**Background**

Paint shops with hollow-wrist painting robots need a robotic electrostatic spray gun with two air-spray heads, for work that one head covers too slowly. It sprays flammable solvent paint in an explosive atmosphere and changes colour many times a shift.

**Goals**

- Spray at 60 degrees to the wrist axis, as the robots' paths are taught.
- Keep the two spray centres within 50 mm of each other at any distance from 150 to 450 mm.
- Paint: 200 to 1,200 cc/min, supplied at 6 to 8 bar, 10 at most, with its pressure adjustable during spraying.
- Spray air: 14 to 80 m³/h, 6 bar at most.
- Charge: up to 100 kV and 200 µA, with paint of 3 MΩ cm and more.
- Start and stop paint within 50 ms. Paint stops if control air is lost.
- Send the old colour in the arm's hose to waste, not through the nozzles.
- Turn the fans by 90 degrees by hand.
- Exchange the gun within two minutes without undoing a hose.

**Constraints**

- Wrist adapter: six M5 screws and a 6 mm pin on a 100 mm circle, and an 80 mm tubular spigot.
- The arm brings paint, waste and two spray airs on G1/8 fittings, and three control airs of 5 bar on M5.
- A control module outside the booth supplies 24 V at 50 kHz through a four-pole M12 cable.
- At most 420 mm high, 320 long and 200 wide, and 5 kg. The robot reverses at 3 g.
- Stored energy below 0.24 mJ within 5 s of switching off.
- 250 guns a year. This is a premium product: reliability comes before price.
- The maker is a precision machining shop for plastics and metals. There is money for three moulds at most.

## Design

**What 100 kV does to the layout**

The wrist is earthed and the nozzles are at up to 100 kV, so the gun is first of all an insulator with paint running through it. Paint of 3 MΩ cm is itself a conductor. A column 4 mm across and 141 mm long has 3 × 14.1 / 0.126 = 340 MΩ, and it needs the galleries above it as well. I estimate 125 µA of leakage at 86 kV with the worst paint, and 125 × 100 / 86 = 145 µA at 100 kV. That is still to be tested, and with an empty waste line it leaves at least 55 of the 200 µA for charging. So the base has to be tall and the paint way narrow. Full of paint, the 6 mm bore of the waste tube has only 3 × 14.1 / 0.283 = 150 MΩ, and the narrow seat of the shut dump valve can't be relied on to insulate it. Each rinse must therefore end with air that blows the waste line empty.

From the wrist upward I put an earthed quick-disconnect, a hollow insulating support, a manifold with the valves, and a block that carries the heads. Apart from the steel return springs, 24 mm across, metal near the heads stays small or belongs to the charged path. The screws and dowels there are glass-filled nylon.

With 24 V arriving, the gun needs its own transformer and multiplier. Inside the support, a 39 mm tube would leave (65 - 39) / 2 = 13 mm round it for seven lines, some of them 10 mm across, and a failed multiplier would mean stripping the gun. I stand it behind the support and plug its elbow into the manifold. The highest earthed metal beside it, the tips of its foot screws at z 69, lies 170 mm below the lowest contact of the high-voltage path at z 239.

**Two fans on one spot**

Each head needs a rear ring 64 mm across, so parallel heads would spray at least 64 mm apart and miss the 50 mm limit. I toe each in by 7.5 degrees. The tips are then 76 mm apart and the axes meet 290 mm ahead. The centres are 37 mm apart at 150 mm and 42 mm at 450 mm. At 10 degrees from the same tips they would be about 80 mm apart at 450 mm.

Left and right heads would double one of the most elaborate machined pieces. I put the ports on the centre line of the mounting face. The two air ports lie 4 mm off it, but their 13 mm seals reach across it. One body, turned half a turn, serves both sides.

**Valves without wires**

A solenoid at the nozzle would bring earthed copper to 100 kV, so control air does the work. Each needle has a 36 mm piston on a 12 mm stem: 905 mm² at 5 bar gives 452 N. The return spring gives 103 N shut and 129 N open. Paint at 10 bar pushes back on the 5 mm rod with 20 N, so the spring has 83 N left to shut the needle against its seals' friction when air fails. At 120 mm/s the 3 mm stroke takes 25 ms.

Paint pressure could be set in the arm, but then the hose and tube would lie between regulator and nozzle. I put a diaphragm regulator in the manifold. Its working diameter of 21.5 mm gives 182 N at 5 bar, and it lifts a poppet by up to 0.7 mm until paint pressure balances the pilot.

The dump valve takes paint from the regulator's chamber, so rinsing cleans the regulator too. Its 20 mm piston gives 143 N against a spring of 75 N shut and 96 N open. Paint at 10 bar pushes on its 6 mm stem with 28 N.

Each head has a 1.4 mm paint restrictor. At 600 cc/min paint passes it at 6.5 m/s, a dynamic pressure of only 0.2 bar.

**Seven lines and one ring**

Drilling seven long ways through a solid column would waste material and make leaks hard to mend. Instead, straight tubes stand in push-in fittings and slide through O-rings into the manifold, which lifts off them. The paint tube is thick-walled PTFE, 10 mm outside and 4 mm inside, because pressure on its sliding tip loads it as a column. A guide in the support's neck holds the tips in pattern.

At the wrist, loose screws would be slow and could be dropped in the booth. One stainless ring with an M118 × 1.5 thread draws the gun on to seven face seals. Two 5 mm dowels at unlike places allow one position only, and enter 5 mm before the thread starts. A snap ring keeps the locking ring on the support, so unscrewing it also lifts the gun off its face seals.

For the 3 g reversals I take a heavy 4.4 kg: 130 N, placed at the manifold's top, z 275, well above the centre of mass, so that the gun's weight is covered too. About the joint that is about 34 N m, or some 590 N at the plate's edge. Line pressure adds under 300 N. Tightened to 30 N m, the ring pulls with about 30 / (0.2 × 0.118) = 1,270 N. The support's neck, 73 mm outside and about 66 mm inside at its foot, sees about 2 MPa. Each of the four nylon M6 screws under the manifold takes about 120 N from this load and 65 N from the pressure on the tubes, against 1.6 kN to break. Of the 130 N, the block and heads, taken as 2 kg, make up 60 N; even at the gun's top, 105 mm above the block's seat, that gives each of the block's four screws only about 100 N.

**Materials and making**

At 250 a year, moulds go only where machining would mostly make chips. The support is PA6-GF30, injection moulded over two cores. The multiplier's shell is an epoxy grade of bakelite, transfer moulded. The connector housing is sintered PA12, which saves a third mould.

Manifold, block and head bodies are acetal, milled or turned from stock. It resists the solvents, insulates and machines cleanly. Nozzles, injectors and needle tips are 316 stainless. The air caps are nickel-plated brass, for their many small drillings. The two base plates are turned 6061 aluminium, light and easily earthed. Rings that paint wets are FFKM, since ketones and esters swell FKM; most of the dry ones are FKM.

**The charge's way to the nozzle**

One board carries the transformer, eight multiplier stages, four 22 MΩ limiting rods and a 10 GΩ bleeder, all potted in epoxy. The output goes through a sprung 4.7 MΩ resistor, a brass post and a rod to a junction between the heads, and from there through springs and plungers to the nozzles. A spark can draw 100 kV / 92.7 MΩ = 1.1 mA. Grease fills the wells and O-rings close their joints.

Four leads join the board to the M12 socket, with a keyed plug between them. A fifth earths the bracket. A sprung ball earths the gun plate on a bare spot of the robot plate.

The bought parts are fittings, O-rings, screws, nuts, washers, pins, the snap ring, the ball plunger, the resistor, the electrical components and the resin.

**Putting it together**

Each head is built first: nozzle with its injector, packing, needle and piston, spring and cover, then cap and nut. The gun plate with its tubes goes into the support, followed by the locking ring, snap ring and guide. The manifold, with its valves already in, goes over the tubes and is screwed from below. Then come the block with its contacts, the two heads, and the potted multiplier with its bracket and housing.

The O-rings of the regulator's seat, of the block's well plug and of its three link plugs turn into pockets 0.2, 0.2 and 0.1 mm a side under their size. A square edge could cut them there, so these pockets have tapered mouths, 0.15 mm a side wider than the rings. The rings go in with grease free of silicone, which would spoil the paint, and are leak-tested in place.

For service, a head comes off with four screws. The dump valve unscrews as a cartridge. The multiplier leaves after the connector housing with its four screws, two bracket screws and its two neck screws.

**Check against the brief**

- Spray angle of 60 degrees: met midway between the heads; each toed-in head stands at 60.3. Centres within 50 mm: met, 42 mm at worst.
- Size: met, 380 × 276 × 181 mm at most, with the wrist plate and the air caps' horns upright.
- Mass: estimated at 4 to 4.4 kg against 5, to be weighed.
- Wrist, hose and cable connections: met, with six M5 and a 6 mm pin hole on 100 mm, four G1/8 and three M5 ports and a four-pole M12. The 80 mm register is 6 mm wide and 3 deep; the buyer has to confirm that the spigot fits.
- Reversals at 3 g: static strength met, with 1,270 N of ring pull against 590 + 300 = 890 N, and 2 MPa in nylon that bears about 100. How much pull is left as the nylon collar under the ring creeps, and the fatigue life, have to be worked out.
- Paint and air flow, and pressure control: to be tested.
- Charge: I estimate 104 kV unloaded and 75 kV at 200 µA. The control module must hold it to 100 kV. To be tested. With the worst paint the 100 kV is missed, since leakage alone pulls the gun down to 86 kV. Before release the transformer needs a higher secondary voltage, with power and insulation to match. The multiplier sags by 104 - 75 = 29 kV at 200 µA, so 100 kV there takes 129 kV unloaded. That is 129 / 8 = 16 kV peak to peak instead of 13, and 129 × 0.2 = 26 W before losses, against 25 W now. Which transformer gives that in the same room, and whether the multiplier's parts and resin bear it, has to be worked out.
- 50 ms: 25 ms to open and about 30 to shut by estimate, to be tested with the arm's hoses. Shutting on lost air: not shown until the friction of dry seals is measured against the spring's 83 N.
- Old colour to waste: met for the arm's hose. The galleries beyond the regulator still rinse through the nozzles.
- Fan turn: met. One turn of the nut frees the cap by 1.5 mm, and its pin, 3 mm proud, stays in its 90-degree slot.
- Exchange: no hose is undone, only the cable and five turns of the ring. The two minutes are to be timed.
- 0.24 mJ: about 2 s by estimate, to be tested. This leaves out the steel springs of the needles, their packings and the dump valve, joined to neither earth nor nozzles: their charge has to be worked out, and they may need a bond.
- Explosive atmosphere: not shown; the ignition assessment is still to be made.
- Moulds: met, two. Price: not costed. Life over many colour changes a shift: open until a cycle test.

One weak spot remains: the worst paint takes more than half of the current. The buyer must say whether the 200 µA include it; if not, the supply must be stronger. The model still has the transformer with the lower secondary voltage.

design.py (build123d, millimetres) builds the pieces and their assembly, and ends with product, the parts list, where each made piece names the folder of its shop programs. Its other words: bodies: what moves as one, the first standing still; joins: how the copies of a body hold; joints: a tree, each at 0 in the pose drawn; after: joints that move first; holds_by: the pair that keeps a setting, or hand, or load; flexible: thin and springy; stops: copies that meet at the end of a range; couples: gears, screws, belts and cables; springs: their two ends; cables: drawn only; order: each copy with the way it comes from, and how far; show: about six seconds of the product at work; stands: false if it is held, hung or bolted down; mounted: what a wall, door or bench holds; comes_out: pulls right out; bends: pressed aside as the other moves; part_of: the larger machine; yearly: how many are made in a year; spec: the ratings, loads, sizes and flows of such a product; drives: what moves each axis; tools: tool points with their payload. Part 1 of 3:

FILE: design.py
"""Twin-head electrostatic air-spray gun for a hollow robot wrist."""
import functools
import math
from typing import NamedTuple

from build123d import *


class Thread(NamedTuple):
    """A thread on a turned piece's own axis."""
    d: float
    pitch: float
    start: float
    end: float
    male: bool = True


class Groove(NamedTuple):
    root: float
    start: float
    width: float


class Bore(NamedTuple):
    """A hole from 'at' along 'along'. tap: (d, pitch, depth); lead: what the drill clears before 'at' on a slanted face;
    mouth: the diameter at which the lead-in for an O-ring begins."""
    at: tuple
    along: tuple
    d: float
    depth: float
    point: int = 118
    tap: tuple = None
    ream: bool = False
    chamfer: float = 0
    lead: float = 0
    mouth: float = 0


class Coil(NamedTuple):
    wire: float
    outer: float
    coils: float
    free: float
    fitted: float


class Component(NamedTuple):
    """A part of the cascade's board: its body's length, width and height, and the span of its leads."""
    long: float
    wide: float
    high: float
    span: float


class Hose(NamedTuple):
    """A fluid line through the support: place, tube, the fitting at its foot, the bore in the plates and the thread for its hose."""
    x: float
    y: float
    tube: float
    bore: float
    fitting: float
    port: float
    inlet: tuple


def sin(a): return math.sin(math.radians(a))
def cos(a): return math.cos(math.radians(a))
def tan(a): return math.tan(math.radians(a))


UP, DOWN, FORE, AFT, FAR, NEAR = (0, 0, 1), (0, 0, -1), (1, 0, 0), (-1, 0, 0), (0, 1, 0), (0, -1, 0)
SIDES = (-1, 1)
FLAT = 180
FOOTED = (Align.CENTER, Align.CENTER, Align.MIN)

# ---------------------------------------------------------------- seals, screws, general
CORD, SLIDING_CORD = 1.5, 1.6  # O-rings that lie still, and the small ones that slide
SEAL_POCKET, SEAL_GRIP = 1.15, 0.975  # a pocket is narrower than its ring, which therefore stays in
GROOVE_DEPTH, SLIDING_DEPTH, GROOVE_W, LEAD_IN = 1.2, 1.42, 2, 20
SEAM_W, SEAM_H = 0.6, 0.3  # where the halves of a mould meet
DRAFT, SEAT_DRAFT = 1, 0.6
M6_CLEAR, M6_HEAD, M6_HEAD_H, M6_SINK = 6.4, 10, 3.9, 11
M4_CLEAR, M4_HEAD, M4_HEAD_H, M5_CLEAR = 4.3, 8, 2.4, 5.3
DOWEL_D, DOWEL_L = 4, 10  # plastic, since loose metal would charge and spark


def seal_groove(bore, start, depth=GROOVE_DEPTH):
    return Groove(bore - 2 * depth, start, GROOVE_W)


def seal_pocket(at, along, ring, mouth=0):
    return Bore(at, along, round((ring + 2 * CORD) * SEAL_GRIP, 1), SEAL_POCKET, FLAT, mouth=mouth)


def tapped(at, along, d, pitch, depth, point=118):
    return Bore(at, along, d - pitch, depth + 1.5 * pitch + 0.1, point, (d, pitch, depth))


def dowel_hole(at, along, d=DOWEL_D, depth=DOWEL_L / 2 + 1):
    return Bore(at, along, d, depth, FLAT, chamfer=0.3)


def slanted(start, end, d, past=0.0, lead=None):
    way = Vector(end) - Vector(start)
    return Bore(tuple(start), tuple(way.normalized()), d, way.length + past, lead=d if lead is None else lead)


def axial(z, way, d, to, point=118, **more):
    return Bore((0, 0, z), (0, 0, way), d, abs(to - z), point, **more)


def seal_bore(z, way, d, to, mouth=None):
    return axial(z, way, d, to, FLAT, ream=True, mouth=mouth or d + 0.9)


def lead_in_length(d, mouth):
    return (mouth - d) / 2 / tan(LEAD_IN)


def spot(place, *p):
    return tuple((place * Pos(*p)).position)


def heading(place, *v):
    return tuple(Vector(spot(place, *v)) - place.position)


def placed(place, bores):
    return [b._replace(at=spot(place, *b.at), along=heading(place, *b.along)) for b in bores]


def facing(at, along):
    return Location(Plane(at, z_dir=along))


# ---------------------------------------------------------------- fluid lines
G_EIGHTH = (8.8, (9.728, 0.907, 8.5))  # ISO 228 G1/8 as in ISO 1179-1: drill, thread; there is room for hexagons of 14, and of 17 on the two airs
PILOT_PORT = (4.2, (5, 0.8, 7))  # M5, for fittings up to 12 across
LINES = {
    "paint": Hose(7, 0, 10, 4, 16, 4, G_EIGHTH),  # thick-walled, since the pressure on its sliding tip loads it as a column
    "dump": Hose(-20, -9, 8, 6, 14, 6, G_EIGHTH),
    "atomizing": Hose(13, 18, 10, 7, 16, 6.5, G_EIGHTH),
    "fan": Hose(13, -18, 10, 7, 16, 6.5, G_EIGHTH),
    "trigger": Hose(-4, 17, 6, 4, 12, 4, PILOT_PORT),
    "dump pilot": Hose(-20, 9, 6, 4, 12, 4, PILOT_PORT),
    "regulator pilot": Hose(24, 0, 4, 2.7, 9, 2.5, PILOT_PORT),
}
WETTED = ("paint", "dump")
FITTING_L, FITTING_GRIP, FITTING_STUD = 20, 15, 6


def fitting_thread(line):
    return (10, 1) if line.tube > 4 else (5, 0.8)


def port_seal(line):
    return 7 if line.port > 4 else 5


# ---------------------------------------------------------------- quick-disconnect base
RING_D, RING_H, RING_BORE, RING_THREAD, RING_PITCH, RING_TURNS = 123, 27, 110.6, 118, 1.5, 5
SPANNER_Z, SPANNER_D, SPANNER_ANGLE = 22, 4, 33
JOINT_Z, PLATE_Z, LIP_Z, SPIGOT_Z = 12, 14.5, 17.5, 25
RING_END, RING_PILOT = 1, 4  # the ring ends clear of the wrist adapter, in a plain bore that centres it before its thread starts
CLIP_Z, CLIP_T, CLIP_BORE, CLIP_D, CLIP_GAP, RING_PLAY = 25.6, 1.2, 108.4, 113.4, 4, 0.2  # a snap ring keeps it on the support, so that it lifts the gun squarely
CLAMPED_D, SKIRT_BORE, SKIRT_SCREW_Z = 116, 101, 22
WRIST_PCD, WRIST_SCREWS, WRIST_PIN_D, WRIST_PIN_ANGLE = 100, 6, 6, 30  # the hollow wrist's adapter: M5 screws and a clocking pin
REGISTER_D, REGISTER_W, REGISTER_DEPTH = 80, 6, 3  # H7, for that adapter's tubular spigot
BASE_DOWELS, BASE_DOWEL_D, BASE_DOWEL_L = [(-16, 22), (0, -27)], 5, 24  # inside the register, and unlike, so that the gun seats one way only; they enter 5 before the thread
BOND_AT, BOND_THREAD, BOND_L, BOND_BALL, BOND_GAP = (-38, 0), (5, 0.8), 12, 3, 0.4  # a sprung ball earths the gun plate on a bare spot of the robot plate

ring_thread = Thread(RING_THREAD, RING_PITCH, RING_END + RING_PILOT, JOINT_Z + 2, False)
ring_outside = [(RING_D - 1.6, RING_END), (RING_D, RING_END + 0.8), (RING_D, RING_H - 2), (RING_D - 4, RING_H, -2)]
ring_inside = [(RING_THREAD + 1.2, RING_END), (RING_THREAD + 0.4, RING_END + 0.4), (RING_THREAD + 0.4, ring_thread.start), (RING_THREAD, ring_thread.start),
               (RING_THREAD, ring_thread.end), (CLAMPED_D + 0.4, ring_thread.end), (CLAMPED_D + 0.4, LIP_Z), (RING_BORE + 1, LIP_Z), (RING_BORE, LIP_Z + 0.5),
               (RING_BORE, CLIP_Z - RING_PLAY), (CLIP_D + 2, CLIP_Z - RING_PLAY), (CLIP_D + 2, RING_H - 0.4), (CLIP_D + 2.8, RING_H)]
ring_holes = [Bore((RING_D / 2 * cos(a), RING_D / 2 * sin(a), SPANNER_Z), (-cos(a), -sin(a), 0), SPANNER_D, 3.5, chamfer=0.6, lead=0.5)
              for a in range(SPANNER_ANGLE, 360, 90)]

robot_plate_thread = Thread(RING_THREAD, RING_PITCH, 0, JOINT_Z)
robot_plate_outside = [(RING_THREAD - 2, 0), (RING_THREAD, 1), (RING_THREAD, JOINT_Z - 1), (RING_THREAD - 2, JOINT_Z)]
robot_plate_holes = [
    *[Bore((n.x, n.y, 0), UP, core, tap[2] + 1.5, FLAT, tap) for n in LINES.values() for core, tap in [n.inlet]],
    *[Bore((n.x, n.y, 0), UP, n.port, JOINT_Z + 1) for n in LINES.values()],
    *[Bore((WRIST_PCD / 2 * cos(a), WRIST_PCD / 2 * sin(a), 0), UP, 4.2, JOINT_Z + 3.5, tap=(5, 0.8, JOINT_Z + 2)) for a in range(0, 360, 360 // WRIST_SCREWS)],
    Bore((WRIST_PCD / 2 * cos(WRIST_PIN_ANGLE), WRIST_PCD / 2 * sin(WRIST_PIN_ANGLE), 0), UP, WRIST_PIN_D, 8, ream=True, chamfer=0.4),
    *[Bore((x, y, 0), UP, BASE_DOWEL_D - 0.02, JOINT_Z + 2, ream=True) for x, y in BASE_DOWELS]]

gun_plate_outside = [(CLAMPED_D - 1, JOINT_Z), (CLAMPED_D, JOINT_Z + 0.5), (CLAMPED_D, PLATE_Z), (SKIRT_BORE - 0.5, PLATE_Z),
                     (SKIRT_BORE - 0.5, SPIGOT_Z - 0.6), (SKIRT_BORE - 1.7, SPIGOT_Z)]
SKIRT_ANGLES = range(45, 360, 90)
gun_plate_holes = [
    *[tapped((n.x, n.y, SPIGOT_Z), DOWN, *fitting_thread(n), FITTING_STUD + 1.5) for n in LINES.values()],
    *[Bore((n.x, n.y, JOINT_Z), UP, n.port, 7) for n in LINES.values()],
    *[seal_pocket((n.x, n.y, JOINT_Z), UP, port_seal(n)) for n in LINES.values()],
    *[Bore((x, y, JOINT_Z), UP, BASE_DOWEL_D + 0.1, SPIGOT_Z - JOINT_Z + 2, ream=True, chamfer=1) for x, y in BASE_DOWELS],
    tapped((*BOND_AT, JOINT_Z), UP, *BOND_THREAD, SPIGOT_Z - JOINT_Z + 2)]
gun_plate_side_holes = [tapped((SKIRT_BORE / 2 * cos(a), SKIRT_BORE / 2 * sin(a), SKIRT_SCREW_Z), (-cos(a), -sin(a), 0), 3, 0.5, 9) for a in SKIRT_ANGLES]

# ---------------------------------------------------------------- support
FOOT_D, FOOT_FLATS, LEDGE_Z, LEDGE_R, CONE_Z, NECK_Z, NECK_D = 110, 90, 29, 1.5, 65, 95, 73
FLANGE_Z, MANIFOLD_Z, FLANGE_L, FLANGE_W = 154, 164, 90, 74
WALL, NECK_BORE, GUIDE_SEAT_D = 4, 65, 61
COLLAR_D, GATE_Y = CLAMPED_D - 0.6, 57  # the collar that the locking ring draws down, and a flat on it that keeps the gate's stub off the ring
FLANGE_SCREW_L, CASCADE_SCREW_L = 25, 14
FLANGE_SCREWS = [(x * 33, y * 31) for x in SIDES for y in SIDES]
FLANGE_SEAT = FLANGE_Z + (FLANGE_SCREWS[-1][0] - M6_HEAD / 2) * tan(SEAT_DRAFT)
FLANGE_FLOOR = FLANGE_Z + 3
FLANGE_PINS = [(*FLANGE_SCREWS[-1], M6_CLEAR, FLANGE_Z), (40.5, 30.5, 3.5, FLANGE_FLOOR)]  # x, y, d, floor
FLANGE_WEDGE = [(4, 35.2), (27.5, 27.8), (27.5, 34.3)]
BRACKET_X, BRACKET_SCREW_Y, BRACKET_SCREW_Z = -49, 9, 42
support_holes = [
    *[Bore((BRACKET_X, s * BRACKET_SCREW_Y, BRACKET_SCREW_Z), FORE, 3.3, 13, tap=(4, 0.7, 11.5)) for s in SIDES],
    *[Bore((FOOT_D / 2 * cos(a), FOOT_D / 2 * sin(a), SKIRT_SCREW_Z), (-cos(a), -sin(a), 0), 3.4, 6, chamfer=1.7) for a in SKIRT_ANGLES]]

# ---------------------------------------------------------------- manifold
STEP_Z, BEVEL_Z, TOP_Z, MANIFOLD_W, BEVEL, STEP_R, REAR_CHAMFER = 185, 261, 275, 56, 20, 2, 3
FRONT_X, REAR_X = FLANGE_L / 2, -FLANGE_L / 2
PILOT_Z, SPIGOT_D = MANIFOLD_Z - 2, NECK_BORE - 0.4  # spigot in the neck
TUBE_Z = SPIGOT_Z + FITTING_L - FITTING_GRIP
TUBE_SOCKET = 10  # the tubes only slide into the manifold, so that it lifts off them
TUBE_L = PILOT_Z + TUBE_SOCKET - 1 - TUBE_Z
TUBE_BEVEL = 0.75  # the most that a tip loses a side
# The guide lies on a ledge in the neck. It goes over the tubes in full view, holds their tips in pattern for the manifold, and then closes the pockets of their rings.
GUIDE_D, GUIDE_T, GUIDE_Z = SPIGOT_D, 5.8, PILOT_Z - 6
guide_outside = [(GUIDE_D - 1, GUIDE_Z), (GUIDE_D, GUIDE_Z + 0.5), (GUIDE_D, GUIDE_Z + GUIDE_T)]
guide_holes = [Bore((n.x, n.y, GUIDE_Z), UP, n.tube + 0.3, GUIDE_T + 1, chamfer=2.5) for n in LINES.values()]
REGULATOR_Z, DUMP_X, DUMP_Z, WELL_Z = 219, -23, 227, 255
REGULATOR = Location(Plane((FRONT_X, 0, REGULATOR_Z), (0, 1, 0), AFT))
DUMP = Location(Plane((DUMP_X, MANIFOLD_W / 2, DUMP_Z), FORE, NEAR))  # in the far side, where a slotted key reaches it
WELL = facing((REAR_X, 0, WELL_Z), FORE)
BLOCK_SCREW_Y, BLOCK_SCREWS = 16, [(-27, 4, 16), (18, 28, 40)]  # x, height of the seat, length
BLOCK_DOWELS = [(4, s * 17) for s in SIDES]
CASCADE_SCREWS = [(-20.6, 266.5), (21.5, 245)]
TOP_PORTS = {"paint": (38, 0, 5), "atomizing": (31, 9.5, 7), "fan": (31, -9.5, 7), "trigger": (22, 0, 5)}  # x, y, O-ring
RISER_TOP = {"paint": 216, "dump": 223, "atomizing": 222, "fan": 222, "trigger": 231, "dump pilot": 216, "regulator pilot": 197}
RISER_D = {"paint": 5, "dump": 6, "atomizing": 7, "fan": 7, "trigger": 5.5, "dump pilot": 5.5, "regulator pilot": 3}
POST_D, POST_Z, POST_FLOOR = 8, 249, 239
POST_SEAL, POST_SEAL_X = 24, -6.5  # a ring round the post and the mouth of the rod's bore

# Regulator, by depth from the front face
COVER_D, COVER_PITCH, COVER_PIN_SPAN, COVER_SEAL_D, COVER_PORT = 36, 1.5, 16, 32, 15.3
COVER_STOP, STUD_COLLAR_D = 9.9, 6  # shoulders that limit the squeeze at the diaphragm's rim and hole
DIAPHRAGM_AT, DIAPHRAGM_T, FACING_T, DIAPHRAGM_SQUEEZE, CHAMBER_D, CHAMBER_END = 18, 1.5, 0.25, 0.3, 25, 28
BACKING_D, BACKING_T, BACK_PLAY = 18, 1.2, 0.3  # paint pressure lays the washer on the cover's floor, with the stem still 2.7 deep in the stud
SEAT_END, POPPET_BACK, POPPET_FLOOR, REGULATOR_LIFT, STEM_END, STEM_SOCKET = 36, 39, 48, 0.7, 20, 3
SEAT_FLATS, SEAT_HEAD, SEAT_SEAL = 17, 3, 11.5  # a socket spanner passes over the poppet's stem
SEAT_SEAL_MOUTH = 14.8  # the greased ring turns in on the seat, so its pocket opens in a lead-in
OUTLET_AT = CHAMBER_END - 2  # the paint's outlet meets the chamber beside its floor, clear of the diaphragm's ledge and the pilot air behind it
WET, DIAPHRAGM_D, DIAPHRAGM_WORKING_D = DIAPHRAGM_AT + DIAPHRAGM_T + FACING_T, COVER_SEAL_D - 0.4, (CHAMBER_D + BACKING_D) / 2
STUD_SEAT = DIAPHRAGM_AT + DIAPHRAGM_SQUEEZE
COVER_FLOOR = STUD_SEAT - BACKING_T - BACK_PLAY
regulator_cavity = [
    axial(0, 1, COVER_D - COVER_PITCH, COVER_STOP, FLAT, tap=(COVER_D, COVER_PITCH, 7.6)), seal_bore(COVER_STOP, 1, COVER_SEAL_D, WET), axial(0, 1, CHAMBER_D, CHAMBER_END, FLAT),
    seal_pocket((0, 0, CHAMBER_END), UP, SEAT_SEAL, SEAT_SEAL_MOUTH), tapped((0, 0, CHAMBER_END), UP, 12, 1, 9.5, FLAT), axial(CHAMBER_END, 1, 9, POPPET_FLOOR, FLAT)]
cover_thread = Thread(COVER_D, COVER_PITCH, 0, 6)
# The cover's rim pinches the diaphragm hardest at its inner edge, so that the thicker rubber outside cannot draw in.
cover_outside = [(COVER_D - 1, 0), (COVER_D, 0.5), (COVER_D, 5.3), (COVER_D - 1.9, cover_thread.end), (COVER_D - 1.9, COVER_STOP), (COVER_SEAL_D - 0.1, COVER_STOP),
                 (COVER_SEAL_D - 0.1, DIAPHRAGM_AT - 0.2), (COVER_SEAL_D - 0.9, STUD_SEAT - 0.1), (CHAMBER_D + 1.5, STUD_SEAT + 0.05)]
cover_grooves = [seal_groove(COVER_SEAL_D, COVER_STOP + 1.1), Groove(COVER_SEAL_D - 2.4, COVER_PORT - 1, 2)]
cover_bores = [axial(cover_outside[-1][1], -1, CHAMBER_D, COVER_FLOOR, FLAT), axial(COVER_FLOOR, -1, 10, 9.5, FLAT)]
COVER_FEED_R = (CHAMBER_D + BACKING_D) / 4
cover_holes = [*[Bore((s * COVER_PIN_SPAN / 2, 0, 0), UP, 3, 4) for s in SIDES],
               *[Bore((0, s * COVER_FEED_R, COVER_FLOOR), DOWN, 2.5, 2.5) for s in SIDES],
               *[Bore((0, s * COVER_SEAL_D / 2, COVER_PORT), (0, -s, 0), 1.5, COVER_SEAL_D / 2 - COVER_FEED_R) for s in SIDES]]
stud_thread = Thread(4, 0.7, 11, STUD_SEAT - 1)
stud_grooves = [Groove(3, stud_thread.end, STUD_SEAT - stud_thread.end)]
stud_outside = [(3, stud_thread.start), (4, stud_thread.start + 0.5), (4, STUD_SEAT), (STUD_COLLAR_D, STUD_SEAT), (STUD_COLLAR_D, WET), (BACKING_D, WET), (BACKING_D, WET + 1.5),
                (6, WET + 1.5), (6, STEM_END + STEM_SOCKET)]
stud_bores = [axial(STEM_END + STEM_SOCKET, -1, 3.1, STEM_END, FLAT, chamfer=0.6)]
seat_thread = Thread(12, 1, CHAMBER_END + 2, SEAT_END)
seat_outside = [(SEAT_FLATS + 2, CHAMBER_END - SEAT_HEAD), (SEAT_FLATS + 2, CHAMBER_END), (12, CHAMBER_END), (12, SEAT_END - 0.7), (10.6, SEAT_END)]
seat_grooves = [Groove(SEAT_SEAL - 1.2, CHAMBER_END, 2)]
seat_bores = [axial(SEAT_END, -1, 5, CHAMBER_END - 4, chamfer=0.75)]
SLOT_W, SLOT_DEPTH = 1.5, 1.5
poppet_outside = [(2.4, STEM_END), (3, STEM_END + 0.3), (3, SEAT_END - 1.75), (7.5, SEAT_END + 0.5), (7.5, POPPET_BACK), (5, POPPET_BACK),
                  (5, POPPET_FLOOR - REGULATOR_LIFT - 0.4), (4.2, POPPET_FLOOR - REGULATOR_LIFT)]
POPPET_SPRING = Coil(0.7, 7, 5, 13, POPPET_FLOOR - POPPET_BACK)

# Dump cartridge, by depth from the far face; all plastic, since the paint in it is live
DUMP_THREAD, DUMP_WIDE, DUMP_NARROW, DUMP_STEP, DUMP_END, DUMP_LIFT = 30, 26, 12, 27.5, 42, 2
DUMP_PISTON, DUMP_STEM, DUMP_CAP_THREAD, DUMP_CAP_T, DUMP_PISTON_AT, DUMP_PISTON_FRONT, DUMP_FLOOR, DUMP_SEAT_AT = 20, 6, 24, 3, 17, 22, 24.5, 39
DUMP_MOUTH, DUMP_OUT_AT, DUMP_INLET, DUMP_TAKE_OFF = 10, MANIFOLD_W / 2 - LINES["dump"].y - 1, 49, -7
dump_cavity = [
    axial(0, 1, DUMP_THREAD - 1, DUMP_MOUTH, FLAT, tap=(DUMP_THREAD, 1, 8.4)), seal_bore(DUMP_MOUTH, 1, DUMP_WIDE, DUMP_STEP),
    seal_bore(DUMP_STEP, 1, DUMP_NARROW, DUMP_END), seal_pocket((0, 0, DUMP_END), UP, 5), axial(DUMP_END, 1, 4, DUMP_INLET + 0.5)]
dump_body_thread = Thread(DUMP_THREAD, 1, 0, 6.5)
dump_body_outside = [(DUMP_THREAD - 1.4, 0), (DUMP_THREAD, 0.7), (DUMP_THREAD, 5.8), (DUMP_THREAD - 1.4, 6.5), (DUMP_WIDE - 0.1, 6.5), (DUMP_WIDE - 0.1, 15.5),
                     (DUMP_WIDE - 1.5, 16.5), (DUMP_WIDE - 1.5, DUMP_STEP - 0.5), (DUMP_NARROW - 0.1, DUMP_STEP - 0.5), (DUMP_NARROW - 0.1, DUMP_END - 0.5), (DUMP_NARROW - 1.1, DUMP_END)]
dump_body_grooves = [seal_groove(DUMP_WIDE, DUMP_MOUTH + 2), seal_groove(DUMP_NARROW, DUMP_STEP + 2), Groove(9, DUMP_OUT_AT - 2.5, 5)]
dump_cap_seat = tapped((0, 0, 0), UP, DUMP_CAP_THREAD, 1, DUMP_CAP_T + 2.5, FLAT)
dump_body_bores = [dump_cap_seat, seal_bore(dump_cap_seat.depth, 1, DUMP_PISTON, DUMP_FLOOR, DUMP_PISTON + 0.6),
                   axial(DUMP_FLOOR, 1, DUMP_STEM, DUMP_SEAT_AT, ream=True, mouth=DUMP_STEM + 0.9), axial(DUMP_END, -1, 3.5, DUMP_SEAT_AT - 1)]
dump_body_holes = [Bore((0, DUMP_WIDE / 2, DUMP_FLOOR - 1.2), (0, -1, 0), 2, DUMP_WIDE + 1), Bore((0, 5, DUMP_OUT_AT), (0, -1, 0), 3.5, 11)]
DUMP_TIP = DUMP_SEAT_AT + DUMP_STEM / 2 / tan(59)
dump_needle_outside = [(2.4, 0), (3, 0.3), (3, DUMP_CAP_T + DUMP_LIFT), (11, DUMP_CAP_T + DUMP_LIFT), (11, DUMP_PISTON_AT), (DUMP_PISTON - 0.1, DUMP_PISTON_AT),
                       (DUMP_PISTON - 0.1, DUMP_PISTON_FRONT - 0.5), (DUMP_PISTON - 1.1, DUMP_PISTON_FRONT), (DUMP_STEM - 0.06, DUMP_PISTON_FRONT),
                       (DUMP_STEM - 0.06, DUMP_OUT_AT - 3.5), (4.4, DUMP_OUT_AT - 2.5), (4.4, DUMP_TIP - 2.2 / tan(59)), (2, DUMP_TIP - 1 / tan(59))]
dump_needle_grooves = [seal_groove(DUMP_PISTON, DUMP_PISTON_AT + 1.3, SLIDING_DEPTH), seal_groove(DUMP_STEM, DUMP_FLOOR + 4.5, SLIDING_DEPTH)]
dump_cap_thread = Thread(DUMP_CAP_THREAD, 1, 0, DUMP_CAP_T + 2)
dump_cap_outside = [(DUMP_CAP_THREAD - 1.2, 0), (DUMP_CAP_THREAD, 0.6), (DUMP_CAP_THREAD, dump_cap_thread.end - 0.6), (DUMP_CAP_THREAD - 1.2, dump_cap_thread.end),
                    (DUMP_CAP_THREAD - 1.2, dump_cap_seat.depth)]
dump_cap_bores = [axial(dump_cap_outside[-1][1], -1, 16.5, DUMP_CAP_T, FLAT), axial(DUMP_CAP_T, -1, 3.4, -1)]
dump_cap_holes = [Bore((s * 5, 0, 0), UP, 2, 1.8, FLAT) for s in SIDES]
# 75 N shut and 96 N open, against 28 N of paint at 10 bar and up to 31 N of dry seals; a 5 bar pilot gives 143 N.
DUMP_SPRING = Coil(1.8, 16, 3, 21, DUMP_PISTON_AT - DUMP_CAP_T)

# High-voltage well; it is packed with dielectric grease, and O-rings close every joint on the way to the nozzles
NOSE_D, NOSE_L, NOSE_BORE, RESISTOR_D, RESISTOR_L = 16, 14, 6, 7.6, 20
RESISTOR_END, OUTPUT_FACE = -REAR_X - POST_D / 2 + 0.1, NOSE_L + 2.2
WELL_SPRING = Coil(0.5, 7, 4, 12, RESISTOR_END - RESISTOR_L - OUTPUT_FACE)
POST_SPRING = Coil(0.5, 7, 4, 15, POST_Z - POST_FLOOR)

manifold_holes = [
    *[Bore((n.x, n.y, PILOT_Z), UP, n.tube + 2 * GROOVE_DEPTH, GROOVE_W, FLAT, chamfer=0.3) for n in LINES.values()],
    *[Bore((n.x, n.y, PILOT_Z), UP, n.tube + 0.2, TUBE_SOCKET, FLAT) for n in LINES.values()],
    *[Bore((n.x, n.y, PILOT_Z), UP, RISER_D[k], RISER_TOP[k] - PILOT_Z) for k, n in LINES.items()],
    *[tapped((x, y, MANIFOLD_Z), UP, 6, 1, FLANGE_SCREW_L - MANIFOLD_Z + FLANGE_Z + 2) for x, y in FLANGE_SCREWS],
    *[tapped((x, s * BLOCK_SCREW_Y, TOP_Z), DOWN, 6, 1, length - seat + 1.5) for x, seat, length in BLOCK_SCREWS for s in SIDES],
    *[seal_pocket((x, y, TOP_Z), DOWN, ring) for x, y, ring in TOP_PORTS.values()],
    *[dowel_hole((x, y, TOP_Z), DOWN, DOWEL_D - 0.05, DOWEL_L / 2) for x, y in BLOCK_DOWELS],
    Bore((0, 0, TOP_Z), DOWN, POST_D, TOP_Z - POST_FLOOR, FLAT, chamfer=0.5),
    *placed(REGULATOR, regulator_cavity), *placed(DUMP, dump_cavity),
    *placed(WELL, [axial(0, 1, NOSE_D + 2 * GROOVE_W, SEAL_POCKET, FLAT), axial(0, 1, NOSE_D + 0.2, OUTPUT_FACE + 0.5, FLAT), axial(0, 1, POST_D, -REAR_X, FLAT)]),
    *[tapped((REAR_X, y, z), FORE, 4, 0.7, CASCADE_SCREW_L - 1.8) for y, z in CASCADE_SCREWS]]
manifold_slants = [
    slanted((FRONT_X - CHAMBER_END, DUMP_TAKE_OFF, DUMP_Z), spot(DUMP, 0, 0, DUMP_INLET), 4, lead=1),
    *[slanted((*TOP_PORTS[k][:2], TOP_Z - SEAL_POCKET), (LINES[k].x, LINES[k].y, RISER_TOP[k] - 1), d, lead=1.2) for k, d in (("atomizing", 6), ("fan", 6), ("trigger", 4))],
    slanted((*TOP_PORTS["paint"][:2], TOP_Z - SEAL_POCKET), (FRONT_X - OUTLET_AT, 0, REGULATOR_Z + CHAMBER_D / 2 - 1), 4, lead=1.2),
    slanted((FRONT_X - COVER_PORT, 0, REGULATOR_Z - COVER_SEAL_D / 2), (LINES["regulator pilot"].x, 0, RISER_TOP["regulator pilot"] - 0.5), 2.5)]

# ---------------------------------------------------------------- spray head: z along the spray, x away from the block
TILT, TOE = 30, 7.5
BLOCK_X, BLOCK_L, BLOCK_T, TAIL_W, TAIL_LAND = -42, 149, 44, 46, 1.5
HEAD_U, HEAD_V = 150, 46
BLOCK = Pos(BLOCK_X, 0, TOP_Z) * Rot(0, -TILT, 0)
ON_BLOCK = {s: Pos(HEAD_U, s * HEAD_V, -BLOCK_T / 2) * Rot(0, 0, -s * TOE) * Location(Plane((0, 0, 0), (0, s, 0), FORE)) for s in SIDES}
HEAD = {s: BLOCK * ON_BLOCK[s] for s in SIDES}
HEADS = list(HEAD.values())

BODY_W, BODY_H, BODY_BAR, BODY_EDGE = 42, 44, 61.6, 0.8
MOUNT = -BODY_W / 2
SHOULDER, BODY_FRONT, FLATS_END, FLATS_R, BODY_REAR = 8.5, 24, -72, 1.5, -92
NUT_THREAD, REAR_THREAD = 44, 56
HEAD_SCREW_Y, HEAD_SCREW_Z, HEAD_SINK, HEAD_SCREW_L = 15, (-3, -64), 2, 50  # 10 in the block, short of its galleries: the screw breaks at 1.6 kN, the thread at 5.7
HEAD_SCREWS = [(s * HEAD_SCREW_Y, z) for s in SIDES for z in HEAD_SCREW_Z]
SLOT_TURNS = (35, 110, 80, 10)
HEAD_DOWEL = (15, -40)
PORT_Z = {"voltage": -5, "paint": -15, "atomizing": -29, "fan": -45, "trigger": -64}  # all on the centre line but the two airs', which reach across it, so that one body serves both sides
AIR_PORT_Y, AIR_SEAL, PAINT_SEAL, TRIGGER_SEAL = 4, 13, 7, 5
AIR_WAYS = {"atomizing": (-7, 7, 5), "fan": (-15, -7, 5)}  # x, y, bore
TRIGGER_X, WEEP = -13, (0, -36)
CONTACT_D, RESTRICTOR_D, RESTRICTOR_IN, RESTRICTOR_OUT, RESTRICTOR_BORE = 5, 6, 5, 3, 1.4
TAIL_D, TAIL_END, ROD_D, PACKING_D, PACKING_AT, GLAND_AT, GLAND_SEAT = 10, -11.5, 5, 8.2, -21, -48, -56
# The contact plunger presses on a band of the nozzle; its collar stops it 0.3 further in, clear of the tail, when the nozzle is out
BAND_D, TAIL_MOUTH, PLUNGER_NOSE_D, PLUNGER_NOSE, PLUNGER_L, PLUNGER_TRAVEL = 10.7, -6.7, 3, 3, 8, 0.3
# A ring on the band keeps the atomizing air, which passes the nozzle's thread, out of the high-voltage way; the thread's core is wide enough to let it by
BAND_BORE, BAND_MOUTH, NOZZLE_CORE, BAND_CORD, BAND_GROOVE = 10.8, 8.9, 11.15, 1, Groove(9.2, 2, 1.4)
PISTON_D, PISTON_FLOOR, PISTON_FRONT, PISTON_BACK, STEM_D, STEM_FRONT, STROKE = 36, -76, -78, -86, 12, -60, 3
PISTON_CORD, PIN_D, PIN_L, PIN_R, PIN_ANGLE = 1.8, 2, 20, 19, 45
PIN_AT = (PIN_R * cos(PIN_ANGLE), PIN_R * sin(PIN_ANGLE))
CAP_REAR, CAP_FLANGE, CAP_RIM, CAP_FACE, HORN_TIP = 38, 44, 53, 60, 68
CAP_D, CAP_FLANGE_D, CAP_FACE_D, HORN_W, HORN_ROOT, HORN_TOP, CAP_TURN = 39, 42, 12, 8, 9, 14.5, 90
NOSE_SEAL_D, NOZZLE_FACE, SEAT_Z, INJECTOR_BORE = 24, 44, 42, 1.5

body_threads = [Thread(NUT_THREAD, 1.5, SHOULDER + 4, BODY_FRONT), Thread(REAR_THREAD, 1.5, BODY_REAR, FLATS_END - 4)]
body_outside = [(REAR_THREAD - 2, BODY_REAR), (REAR_THREAD, BODY_REAR + 1), (REAR_THREAD, FLATS_END + FLATS_R), (BODY_BAR, FLATS_END + FLATS_R),
                (BODY_BAR, SHOULDER - (BODY_BAR - 45) / 2), (45, SHOULDER), (NUT_THREAD, SHOULDER), (NUT_THREAD, BODY_FRONT - 1), (NUT_THREAD - 2, BODY_FRONT)]
body_grooves = [Groove(41.6, SHOULDER, 4)]
body_cylinder = [(PISTON_D + 1.2, BODY_REAR), (PISTON_D, BODY_REAR + 1.5), (PISTON_D, PISTON_FLOOR), (STEM_D + 1.4, PISTON_FLOOR), (STEM_D, PISTON_FLOOR + 1)]
gland_seat = tapped((0, 0, GLAND_SEAT), UP, 10, 1, GLAND_AT - GLAND_SEAT + 1, FLAT)
body_bores = [
    axial(BODY_FRONT, -1, NOSE_SEAL_D, BODY_FRONT - 3, FLAT), axial(BODY_FRONT - 3, -1, NOZZLE_CORE, BAND_MOUTH, FLAT, tap=(12, 1, 10.5)),
    seal_bore(BAND_MOUTH, -1, BAND_BORE, TAIL_MOUTH, NOZZLE_CORE), seal_bore(TAIL_MOUTH, -1, TAIL_D, TAIL_END - 0.5, BAND_BORE), axial(BODY_FRONT - 3, -1, 7, PORT_Z["paint"] - 2),
    axial(PISTON_FLOOR, 1, STEM_D, GLAND_SEAT, FLAT, ream=True), gland_seat, axial(GLAND_SEAT + gland_seat.depth, 1, PACKING_D, PACKING_AT, mouth=gland_seat.d),
    axial(BODY_FRONT - 3, -1, ROD_D + 0.2, PACKING_AT - 1)]
body_holes = [
    *[Bore((-MOUNT, y, z), AFT, M6_CLEAR, BODY_W + 1) for y, z in HEAD_SCREWS],
    *[Bore((-MOUNT, y, z), AFT, M6_SINK, HEAD_SINK, FLAT, lead=0.5) for y, z in HEAD_SCREWS],
    seal_pocket((MOUNT, 0, PORT_Z["voltage"]), FORE, CONTACT_D), Bore((MOUNT, 0, PORT_Z["voltage"]), FORE, PLUNGER_NOSE_D, -MOUNT - 3),
    Bore((MOUNT, 0, PORT_Z["voltage"]), FORE, CONTACT_D, -MOUNT - BAND_D / 2 - PLUNGER_NOSE + PLUNGER_TRAVEL, FLAT),
    seal_pocket((MOUNT, 0, PORT_Z["paint"]), FORE, PAINT_SEAL), Bore((MOUNT, 0, PORT_Z["paint"]), FORE, RESTRICTOR_D, RESTRICTOR_IN, FLAT),
    Bore((MOUNT, 0, PORT_Z["paint"]), FORE, 3, -MOUNT - 2),
    *[b for k, (x, y, d) in AIR_WAYS.items() for at in [(MOUNT, math.copysign(AIR_PORT_Y, y), PORT_Z[k])] for b in (
        seal_pocket(at, FORE, AIR_SEAL), Bore(at, FORE, AIR_SEAL - 2, 3, FLAT), Bore((MOUNT, y, PORT_Z[k]), FORE, 4.5, x - MOUNT),
        Bore((x, y, BODY_FRONT), DOWN, d, BODY_FRONT - PORT_Z[k] - 0.5))],
    seal_pocket((MOUNT, 0, PORT_Z["trigger"]), FORE, TRIGGER_SEAL), Bore((MOUNT, 0, PORT_Z["trigger"]), FORE, 3, TRIGGER_X - MOUNT + 1),
    Bore((TRIGGER_X, 0, PISTON_FLOOR), UP, 3.5, PORT_Z["trigger"] - PISTON_FLOOR),
    dowel_hole((MOUNT, *HEAD_DOWEL), FORE, DOWEL_D + 0.05), Bore((*PIN_AT, BODY_FRONT), DOWN, PIN_D + 0.05, 3.2),
    Bore((WEEP[0], -BODY_H / 2, WEEP[1]), (0, 1, 0), 6, 0.4, FLAT), Bore((WEEP[0], -BODY_H / 2, WEEP[1]), (0, 1, 0), 1.5, BODY_H / 2 - 3.5)]

# Nozzle and injector; a pin spanner in the air holes turns the nozzle
nozzle_thread = Thread(12, 1, BODY_FRONT - 12, BODY_FRONT - 2)
nozzle_outside = [(TAIL_D - 1, TAIL_END), (TAIL_D - 0.05, TAIL_END + 0.5), (TAIL_D - 0.05, TAIL_MOUTH - 0.9), (BAND_D, TAIL_MOUTH + 0.5), (BAND_D, nozzle_thread.start),
                  (12, nozzle_thread.start + 0.7), (12, BODY_FRONT), (27.5, BODY_FRONT), (27.5, BODY_FRONT + 4), (NOSE_SEAL_D - 0.06, BODY_FRONT + 6), (NOSE_SEAL_D - 0.06, NOZZLE_FACE - 0.6),
                  (NOSE_SEAL_D - 1.2, NOZZLE_FACE), (13, NOZZLE_FACE), (8, SEAT_Z + 10)]
nozzle_grooves = [seal_groove(TAIL_D, TAIL_END + 1.2), BAND_GROOVE, Groove(10.6, nozzle_thread.end, 2), seal_groove(NOSE_SEAL_D, CAP_REAR + 2)]
nozzle_bores = [axial(TAIL_END, 1, 6.5, SEAT_Z + 3, FLAT), axial(SEAT_Z + 10, -1, 5, SEAT_Z + 2, ream=True)]
nozzle_holes = [Bore((8.5 * cos(a), 8.5 * sin(a), NOZZLE_FACE), DOWN, 2.5, NOZZLE_FACE - BODY_FRONT + 0.5) for a in range(0, 360, 60)]
injector_outside = [(6.2, SEAT_Z), (6.2, SEAT_Z + 3), (5.03, SEAT_Z + 3), (5.03, SEAT_Z + 9.5), (4.4, SEAT_Z + 10), (2.5, CAP_FACE - 3), (2.5, CAP_FACE + 0.5)]
SEAT_D, SEAT_ANGLE = 4.5, 60
SEAT_APEX = SEAT_Z + SEAT_D / 2 / tan(SEAT_ANGLE / 2)
injector_inside = [(SEAT_D, SEAT_Z), (INJECTOR_BORE, SEAT_APEX - INJECTOR_BORE / 2 / tan(SEAT_ANGLE / 2)), (INJECTOR_BORE, CAP_FACE + 0.5)]
restrictor_outside = [(RESTRICTOR_D - 0.8, -RESTRICTOR_OUT), (RESTRICTOR_D - 0.05, 0.4 - RESTRICTOR_OUT), (RESTRICTOR_D - 0.05, RESTRICTOR_IN - 0.4), (RESTRICTOR_D - 0.8, RESTRICTOR_IN)]
plunger_outside = [(CONTACT_D - 0.8, 0), (CONTACT_D - 0.2, 0.3), (CONTACT_D - 0.2, PLUNGER_L - PLUNGER_NOSE), (PLUNGER_NOSE_D - 0.2, PLUNGER_L - PLUNGER_NOSE),
                   (PLUNGER_NOSE_D - 0.2, PLUNGER_L - 1.1), (PLUNGER_NOSE_D - 2.4, PLUNGER_L, -1.1)]
restrictor_bores = [axial(RESTRICTOR_IN, -1, RESTRICTOR_BORE, -RESTRICTOR_OUT - 0.5)]

# Needle, packing and piston; the sliding rings are greased and squeezed by 11 %
ROD_FRONT = 32  # both threads of the needle seat on shoulders, which the return spring keeps pressed
TIP_D, TIP_FLATS, TIP_FLATS_L = 4, 3.2, 4  # two flats take a 3.2 spanner
tip_thread = Thread(2.5, 0.45, ROD_FRONT - 5, ROD_FRONT - 0.9)
tip_outside = [(1.9, ROD_FRONT - 5), (2.5, ROD_FRONT - 4.7), (2.5, ROD_FRONT), (TIP_D, ROD_FRONT), (TIP_D, SEAT_APEX - TIP_D / 2 / tan(SEAT_ANGLE / 2)),
               (0.6, SEAT_APEX - 0.3 / tan(SEAT_ANGLE / 2))]
tip_grooves = [Groove(1.9, tip_thread.end, ROD_FRONT - tip_thread.end)]
rod_thread = Thread(4, 0.7, STEM_FRONT - 8, STEM_FRONT - 1.3)
rod_outside = [(3, STEM_FRONT - 8), (4, STEM_FRONT - 7.5), (4, STEM_FRONT), (ROD_D, STEM_FRONT), (ROD_D, ROD_FRONT - lead_in_length(TIP_D, ROD_D)), (TIP_D, ROD_FRONT)]
rod_grooves = [Groove(3.1, rod_thread.end, STEM_FRONT - rod_thread.end)]
rod_bores = [tapped((0, 0, ROD_FRONT), DOWN, 2.5, 0.45, 6)]
SCRAPER_BACK, WASHER_FRONT, WASHER_BACK, ROD_CORD = PACKING_AT - 3.3, PACKING_AT - 5.2, PACKING_AT - 6.7, 1.8
PACKING_APEX = PACKING_AT + PACKING_D / 2 / tan(59)
scraper_outside = [(PACKING_D - 0.06, SCRAPER_BACK), (PACKING_D - 0.06, PACKING_AT + 0.02), (5.6, PACKING_APEX - 2.8 / tan(59))]
scraper_bores = [axial(scraper_outside[-1][1], -1, ROD_D + 0.1, SCRAPER_BACK - 1, ream=True)]
washer_outside = [(PACKING_D - 0.2, WASHER_BACK), (PACKING_D - 0.2, WASHER_FRONT)]
washer_bores = [axial(WASHER_FRONT, -1, ROD_D + 0.3, WASHER_BACK - 1)]
PACKING_SPRING = Coil(1.1, 7.8, 8, 28, WASHER_BACK - GLAND_AT)  # 41 N, against 33 N of paint on the ring
gland_thread = Thread(10, 1, GLAND_SEAT + 1.5, GLAND_AT)
gland_outside = [(STEM_D - 1.2, GLAND_SEAT - 3), (STEM_D - 0.4, GLAND_SEAT - 2.6), (STEM_D - 0.4, GLAND_SEAT), (10, GLAND_SEAT), (10, GLAND_AT - 0.6), (8.8, GLAND_AT)]
gland_grooves = [Groove(8.6, GLAND_SEAT, gland_thread.start - GLAND_SEAT)]
gland_bores = [axial(GLAND_AT, -1, ROD_D + 0.3, GLAND_SEAT - 4)]
piston_outside = [(17, PISTON_BACK - 3), (18.5, PISTON_BACK - 2.2), (18.5, PISTON_BACK), (PISTON_D - 0.15, PISTON_BACK), (PISTON_D - 0.15, PISTON_FRONT - 0.6),
                  (PISTON_D - 1.35, PISTON_FRONT), (STEM_D - 0.1, PISTON_FRONT), (STEM_D - 0.1, STEM_FRONT - 0.6), (STEM_D - 1.3, STEM_FRONT)]
piston_grooves = [Groove(PISTON_D - 3.2, PISTON_BACK + 2.8, 2.4), seal_groove(STEM_D, STEM_FRONT - 5, SLIDING_DEPTH)]
piston_bores = [tapped((0, 0, STEM_FRONT), DOWN, 4, 0.7, 9.5)]

# Rear cover and ring
BOSS_D, BOSS_END, REAR_RING_D, REAR_RING_FRONT, REAR_RING_BACK, REAR_LIP = 41, -116, 64, -73, -100, -96
SPRING_FLOOR = BOSS_END + 4
rear_cover_outside = [(BOSS_D - 2, BOSS_END), (BOSS_D, BOSS_END + 1), (BOSS_D, REAR_LIP), (53, REAR_LIP), (53, BODY_REAR), (PISTON_D - 0.1, BODY_REAR),
                      (PISTON_D - 0.1, PISTON_BACK - STROKE - 0.5), (PISTON_D - 1.1, PISTON_BACK - STROKE)]
rear_cover_bores = [axial(PISTON_BACK - STROKE, -1, 25, SPRING_FLOOR, FLAT), axial(BOSS_END, 1, 2, SPRING_FLOOR + 1)]  # vent
RETURN_SPRING = Coil(2.5, 24, 4, 38, PISTON_BACK - SPRING_FLOOR)
rear_ring_thread = Thread(REAR_THREAD, 1.5, BODY_REAR - 1.5, REAR_RING_FRONT - 4, False)
rear_ring_outside = [(REAR_RING_D - 2, REAR_RING_BACK), (REAR_RING_D, REAR_RING_BACK + 1), (REAR_RING_D, REAR_RING_FRONT - 1), (REAR_RING_D - 2, REAR_RING_FRONT)]
rear_ring_inside = [(BOSS_D + 0.4, REAR_RING_BACK), (BOSS_D + 0.4, REAR_LIP - 0.5), (BOSS_D + 1.4, REAR_LIP), (REAR_THREAD - 1.6, REAR_LIP), (REAR_THREAD - 1.6, rear_ring_thread.start),
                    (REAR_THREAD, rear_ring_thread.start), (REAR_THREAD, rear_ring_thread.end), (REAR_THREAD + 1, rear_ring_thread.end), (REAR_THREAD + 1, REAR_RING_FRONT)]

# Cap nut, orientation ring and air cap
NUT_D, NUT_REAR, NUT_FRONT = 48, SHOULDER + 0.5, 50
nut_thread = Thread(NUT_THREAD, 1.5, NUT_REAR, BODY_FRONT + 3, False)
nut_outside = [(NUT_D - 1.4, NUT_REAR), (NUT_D, NUT_REAR + 0.7), (NUT_D, NUT_FRONT - 7), (CAP_D + 2, NUT_FRONT)]

nut_inside = [(NUT_THREAD, NUT_REAR), (NUT_THREAD, nut_thread.end), (NUT_THREAD - 1.6, nut_thread.end), (NUT_THREAD - 1.6, CAP_FLANGE), (CAP_D + 0.9, CAP_FLANGE),
              (CAP_D + 0.3, CAP_FLANGE + 0.3), (CAP_D + 0.3, NUT_FRONT)]
index_outside = [(CAP_FLANGE_D, BODY_FRONT), (CAP_FLANGE_D, CAP_REAR)]
index_inside = [(35, BODY_FRONT), (34, BODY_FRONT + 0.5), (34, CAP_REAR)]
index_holes = [Bore((*PIN_AT, CAP_REAR), DOWN, PIN_D - 0.05, CAP_REAR - BODY_FRONT + 1)]
cap_outside = [(CAP_FLANGE_D - 0.6, CAP_REAR), (CAP_FLANGE_D, CAP_REAR + 0.3), (CAP_FLANGE_D, CAP_FLANGE), (CAP_D, CAP_FLANGE), (CAP_D, CAP_RIM),
               (CAP_D - 2, HORN_TIP - 2), (CAP_D - 6, HORN_TIP)]
cap_inside = [(NOSE_SEAL_D + 1.2, CAP_REAR), (NOSE_SEAL_D, CAP_REAR + 1), (NOSE_SEAL_D, NOZZLE_FACE + 2), (11, CAP_FACE - 6)]
cap_bores = [axial(CAP_REAR, 1, 11, CAP_FACE - 2, FLAT), axial(CAP_REAR, 1, 3.5, CAP_FACE + 0.5)]
HORN_FEED_R, JET_D, JET_ANGLE, JET_Z, PIN_SLOT_W, PIN_SLOT_DEPTH = 15.3, 1.5, 30, (61.5, 64), 2.1, 3.5  # the jets stand square to the horns' faces
HORN_FOOT = CAP_FACE - (HORN_ROOT - CAP_FACE_D / 2) * (CAP_FACE - CAP_RIM) / (CAP_D - CAP_FACE_D) * 2
HORN_SLOPE = (HORN_TOP - HORN_ROOT) / (HORN_TIP - HORN_FOOT)
cap_holes = [
    *[Bore((s * HORN_FEED_R, 0, CAP_REAR), UP, 3, JET_Z[1] - CAP_REAR - 0.5) for s in SIDES],
    *[Bore((r * cos(a), r * sin(a), CAP_FACE), DOWN, 0.7, 2.5) for a in range(0, 360, 60) for r in (3, 4.5)]]
cap_jets = [Bore((s * r, 0, z), (s * cos(JET_ANGLE), 0, -sin(JET_ANGLE)), JET_D, (HORN_FEED_R - r) / cos(JET_ANGLE), lead=1)
            for s in SIDES for z in JET_Z for r in [HORN_ROOT + (z - HORN_FOOT) * HORN_SLOPE]]

# ---------------------------------------------------------------- converging block: x along the heads, z = 0 its top
FLANK_END, FLANK_R, MID = -70, 5.5, -BLOCK_T / 2
FROM_MANIFOLD = BLOCK.inverse()
GALLERY_D = {"voltage": CONTACT_D, "paint": 3.5, "atomizing": 5, "fan": 5, "trigger": 3}
GALLERY_W = {"paint": MID - 13, "atomizing": MID - 8.5, "fan": MID - 8.5}
# Plugs of the drillings, by depth from the block's face: each is tightened on its head and has an O-ring
LONG_GALLERY_D, PLUG_BORE, PLUG_HEAD_D, PLUG_HEAD, PLUG_L = 6.3, 6.5, 9.4, 2, 17
LINK_HEAD_D, LINK_HEAD, LINK_L, LINK_SEAL = 12, 2.5, 6.8, 6
LINK_SEAL_MOUTH = 9.3  # a lead-in, as at the regulator's seat
gallery_plug_thread, link_plug_thread = Thread(8, 0.75, PLUG_HEAD + 1.5, 10), Thread(6, 0.75, 1.2, LINK_L)
gallery_plug_outside = [(PLUG_HEAD_D - 0.6, 0), (PLUG_HEAD_D, 0.3), (PLUG_HEAD_D, PLUG_HEAD), (8, PLUG_HEAD), (8, gallery_plug_thread.end - 0.5), (7, gallery_plug_thread.end),
                        (PLUG_BORE - 0.1, gallery_plug_thread.end), (PLUG_BORE - 0.1, PLUG_L - 0.4), (PLUG_BORE - 0.9, PLUG_L)]
gallery_plug_grooves = [seal_groove(PLUG_BORE, PLUG_L - 3.5), Groove(7, PLUG_HEAD, gallery_plug_thread.start - PLUG_HEAD)]
plug_thread_hole = tapped((0, 0, 0), UP, gallery_plug_thread.d, gallery_plug_thread.pitch, gallery_plug_thread.end + 0.8, FLAT)
gallery_plug_seat = [axial(0, 1, PLUG_HEAD_D + 0.1, PLUG_HEAD, FLAT), plug_thread_hole,
                     axial(plug_thread_hole.depth, 1, PLUG_BORE, PLUG_L + 1.5, ream=True, mouth=plug_thread_hole.d)]
link_plug_outside = [(LINK_HEAD_D - 0.8, -LINK_HEAD), (LINK_HEAD_D, 0.4 - LINK_HEAD), (LINK_HEAD_D, 0), (6, 0), (6, LINK_L - 0.5), (5, LINK_L)]
link_plug_grooves = [Groove(5, 0, link_plug_thread.start)]
link_plug_seat = [seal_pocket((0, 0, 0), UP, LINK_SEAL, LINK_SEAL_MOUTH), axial(0, 1, 5.25, -MID, tap=(link_plug_thread.d, link_plug_thread.pitch, LINK_L + 1.5))]
ROD_W, BUS_D, JUNCTION_W, JUNCTION_D, WELL_PLUG_D, WELL_PLUG_L = MID + 7, 4.5, MID + 3, 13, 14, 6
WELL_HEAD_D, WELL_HEAD, WELL_SEAL = 16.8, 1.2, 12.5  # the plug's head lies flush on its ring
WELL_SEAL_MOUTH = 15.8  # the greased ring rides in on the plug, so its pocket opens in a lead-in with deburred edges, as in ISO 3601-2
JUNCTION_BACK = BLOCK_L - 14.5
CONTACT_SEAT = 4.5


def crossing(port, v=0):
    """Where the cross gallery of a port lies along the block, v from the middle."""
    return HEAD_U + PORT_Z[port] / cos(TOE) - (HEAD_V - abs(v)) * tan(TOE)


def flank_depth(port):
    return (HEAD_V - PORT_Z[port] * sin(TOE)) / cos(TOE) + MOUNT


def above_port(port):
    """Where a long gallery passes over its port in the manifold."""
    return (TOP_PORTS[port][0] - BLOCK_X + GALLERY_W[port] * sin(TILT)) / cos(TILT)


def height(u, w):
    return u * sin(TILT) + w * cos(TILT)


ROD_EXIT = -ROD_W / tan(TILT)
GALLERY_MOUTHS = {k: facing((BLOCK_L, TOP_PORTS[k][1], w), AFT) for k, w in GALLERY_W.items()}
LINK_MOUTHS = [facing((crossing(k, TOP_PORTS[k][1]), TOP_PORTS[k][1], -BLOCK_T), UP) for k in GALLERY_W]
WELL_SEAL_AT = (BLOCK_L - WELL_HEAD, 0, JUNCTION_W)
block_holes = [
    *[b for s in SIDES for b in placed(ON_BLOCK[s], [
        *[Bore((MOUNT, 0, z), AFT, GALLERY_D[k], flank_depth(k) + (-CONTACT_SEAT if k == "voltage" else 0.5)) for k, z in PORT_Z.items()],
        Bore((MOUNT, 0, PORT_Z["paint"]), AFT, RESTRICTOR_D, RESTRICTOR_OUT + 0.1, FLAT, chamfer=0.3),
        *[tapped((MOUNT, y, z), AFT, 6, 1, HEAD_SCREW_L - BODY_W + HEAD_SINK + 1.5) for y, z in HEAD_SCREWS],
        dowel_hole((MOUNT, *HEAD_DOWEL), AFT, DOWEL_D - 0.05, DOWEL_L / 2)])],
    *[b for k, at in GALLERY_MOUTHS.items() for b in placed(at, [*gallery_plug_seat, axial(0, 1, LONG_GALLERY_D, BLOCK_L - above_port(k))])],
    *[b for at in LINK_MOUTHS for b in placed(at, link_plug_seat)],
    Bore((BLOCK_L, 0, JUNCTION_W), AFT, WELL_HEAD_D + 0.2, WELL_HEAD, FLAT), seal_pocket(WELL_SEAL_AT, AFT, WELL_SEAL, WELL_SEAL_MOUTH),
    Bore((BLOCK_L, 0, JUNCTION_W), AFT, JUNCTION_D, BLOCK_L - JUNCTION_BACK, FLAT, (WELL_PLUG_D, 1, WELL_PLUG_L + 1.5)),
    Bore((BLOCK_L, 0, ROD_W), AFT, 5, 66),
    *placed(FROM_MANIFOLD, [
        *[Bore((*TOP_PORTS[k][:2], TOP_Z), UP, 4 if k == "paint" else LONG_GALLERY_D, height(above_port(k), w)) for k, w in GALLERY_W.items()],
        *[b for x, seat, _ in BLOCK_SCREWS for s in SIDES for top in [(x - BLOCK_X + M6_SINK / 2) * tan(TILT)] for b in (
            Bore((x, s * BLOCK_SCREW_Y, TOP_Z), UP, M6_CLEAR, seat + 1), Bore((x, s * BLOCK_SCREW_Y, TOP_Z + top), DOWN, M6_SINK, top - seat, FLAT))],
        *[dowel_hole((x, y, TOP_Z), UP, DOWEL_D + 0.05) for x, y in BLOCK_DOWELS],
        Bore((0, 0, TOP_Z), UP, POST_D, 6, FLAT, chamfer=0.5)])]
block_slants = [slanted(spot(FROM_MANIFOLD, *TOP_PORTS["trigger"][:2], TOP_Z), (crossing("trigger"), 0, MID), GALLERY_D["trigger"]),
                Bore((ROD_EXIT, 0, ROD_W), FORE, 5, 60, lead=6)]

# High-voltage path in the block, along it from the rear
JUNCTION = Location(Plane((0, 0, JUNCTION_W), (0, 1, 0), FORE))
JUNCTION_FRONT = BLOCK_L - WELL_PLUG_L
junction_outside = [(JUNCTION_D - 1, JUNCTION_BACK), (JUNCTION_D - 0.2, JUNCTION_BACK + 0.4), (JUNCTION_D - 0.2, JUNCTION_FRONT - 0.1)]
junction_holes = [Bore((0, ROD_W - JUNCTION_W, JUNCTION_BACK), UP, 3, JUNCTION_FRONT - JUNCTION_BACK + 2, ream=True)]
junction_seats = [b for s in SIDES for b in placed(JUNCTION.inverse() * ON_BLOCK[s], [
    Bore((MOUNT - flank_depth("voltage") + 7, 0, PORT_Z["voltage"]), AFT, CONTACT_D, 7 - CONTACT_SEAT, FLAT)])]
bus_outside = [(BUS_D - 1, ROD_EXIT + 6), (BUS_D, ROD_EXIT + 6.5), (BUS_D, JUNCTION_BACK), (3.02, JUNCTION_BACK), (3.02, JUNCTION_BACK + 5.6), (2.6, JUNCTION_BACK + 6)]
well_plug_thread = Thread(WELL_PLUG_D, 1, JUNCTION_FRONT, BLOCK_L - WELL_HEAD - 1.2)
well_plug_outside = [(WELL_PLUG_D - 1.2, JUNCTION_FRONT), (WELL_PLUG_D, JUNCTION_FRONT + 0.6), (WELL_PLUG_D, BLOCK_L - WELL_HEAD), (WELL_HEAD_D, BLOCK_L - WELL_HEAD),
                     (WELL_HEAD_D, BLOCK_L - 0.3), (WELL_HEAD_D - 0.6, BLOCK_L)]
well_plug_grooves = [Groove(WELL_SEAL - 1.2, well_plug_thread.end, 1.2)]
well_plug_bores = [axial(BLOCK_L, -1, 8, BLOCK_L - 0.8, FLAT)]
POST_APEX = TOP_Z - BLOCK_X * tan(TILT) + (ROD_W - BUS_D / 2) / cos(TILT)
post_outside = [(POST_D - 0.2, POST_Z), (POST_D - 0.2, POST_APEX - (POST_D / 2 - 0.1) * tan(TILT)), (2, POST_APEX - tan(TILT))]
CONTACT = facing((-BAND_D / 2 - PLUNGER_L, 0, PORT_Z["voltage"]), FORE)  # the plunger's back, in the head
CONTACT_SPRING = Coil(0.4, 4.6, 16, 38, flank_depth("voltage") - CONTACT_SEAT - MOUNT - BAND_D / 2 - PLUNGER_L)

# ---------------------------------------------------------------- cascade
TUBE_X, TUBE_D, ELBOW_R, ARM_END, ARM_R, CASCADE_NECK = -83.5, 39, 9, -58, 7, 25
RIB_X, RIB_W = -65, 23
BOX_REAR, BOX_FRONT, BOX_W, BOX_TOP, BOX_R = -103.5, -49, 42, 145, 4
FLARE_TOP, FLARE_FOOT, CASCADE_Z, BASE_REAR, BASE_W = 99, 66, 61, -110, 56
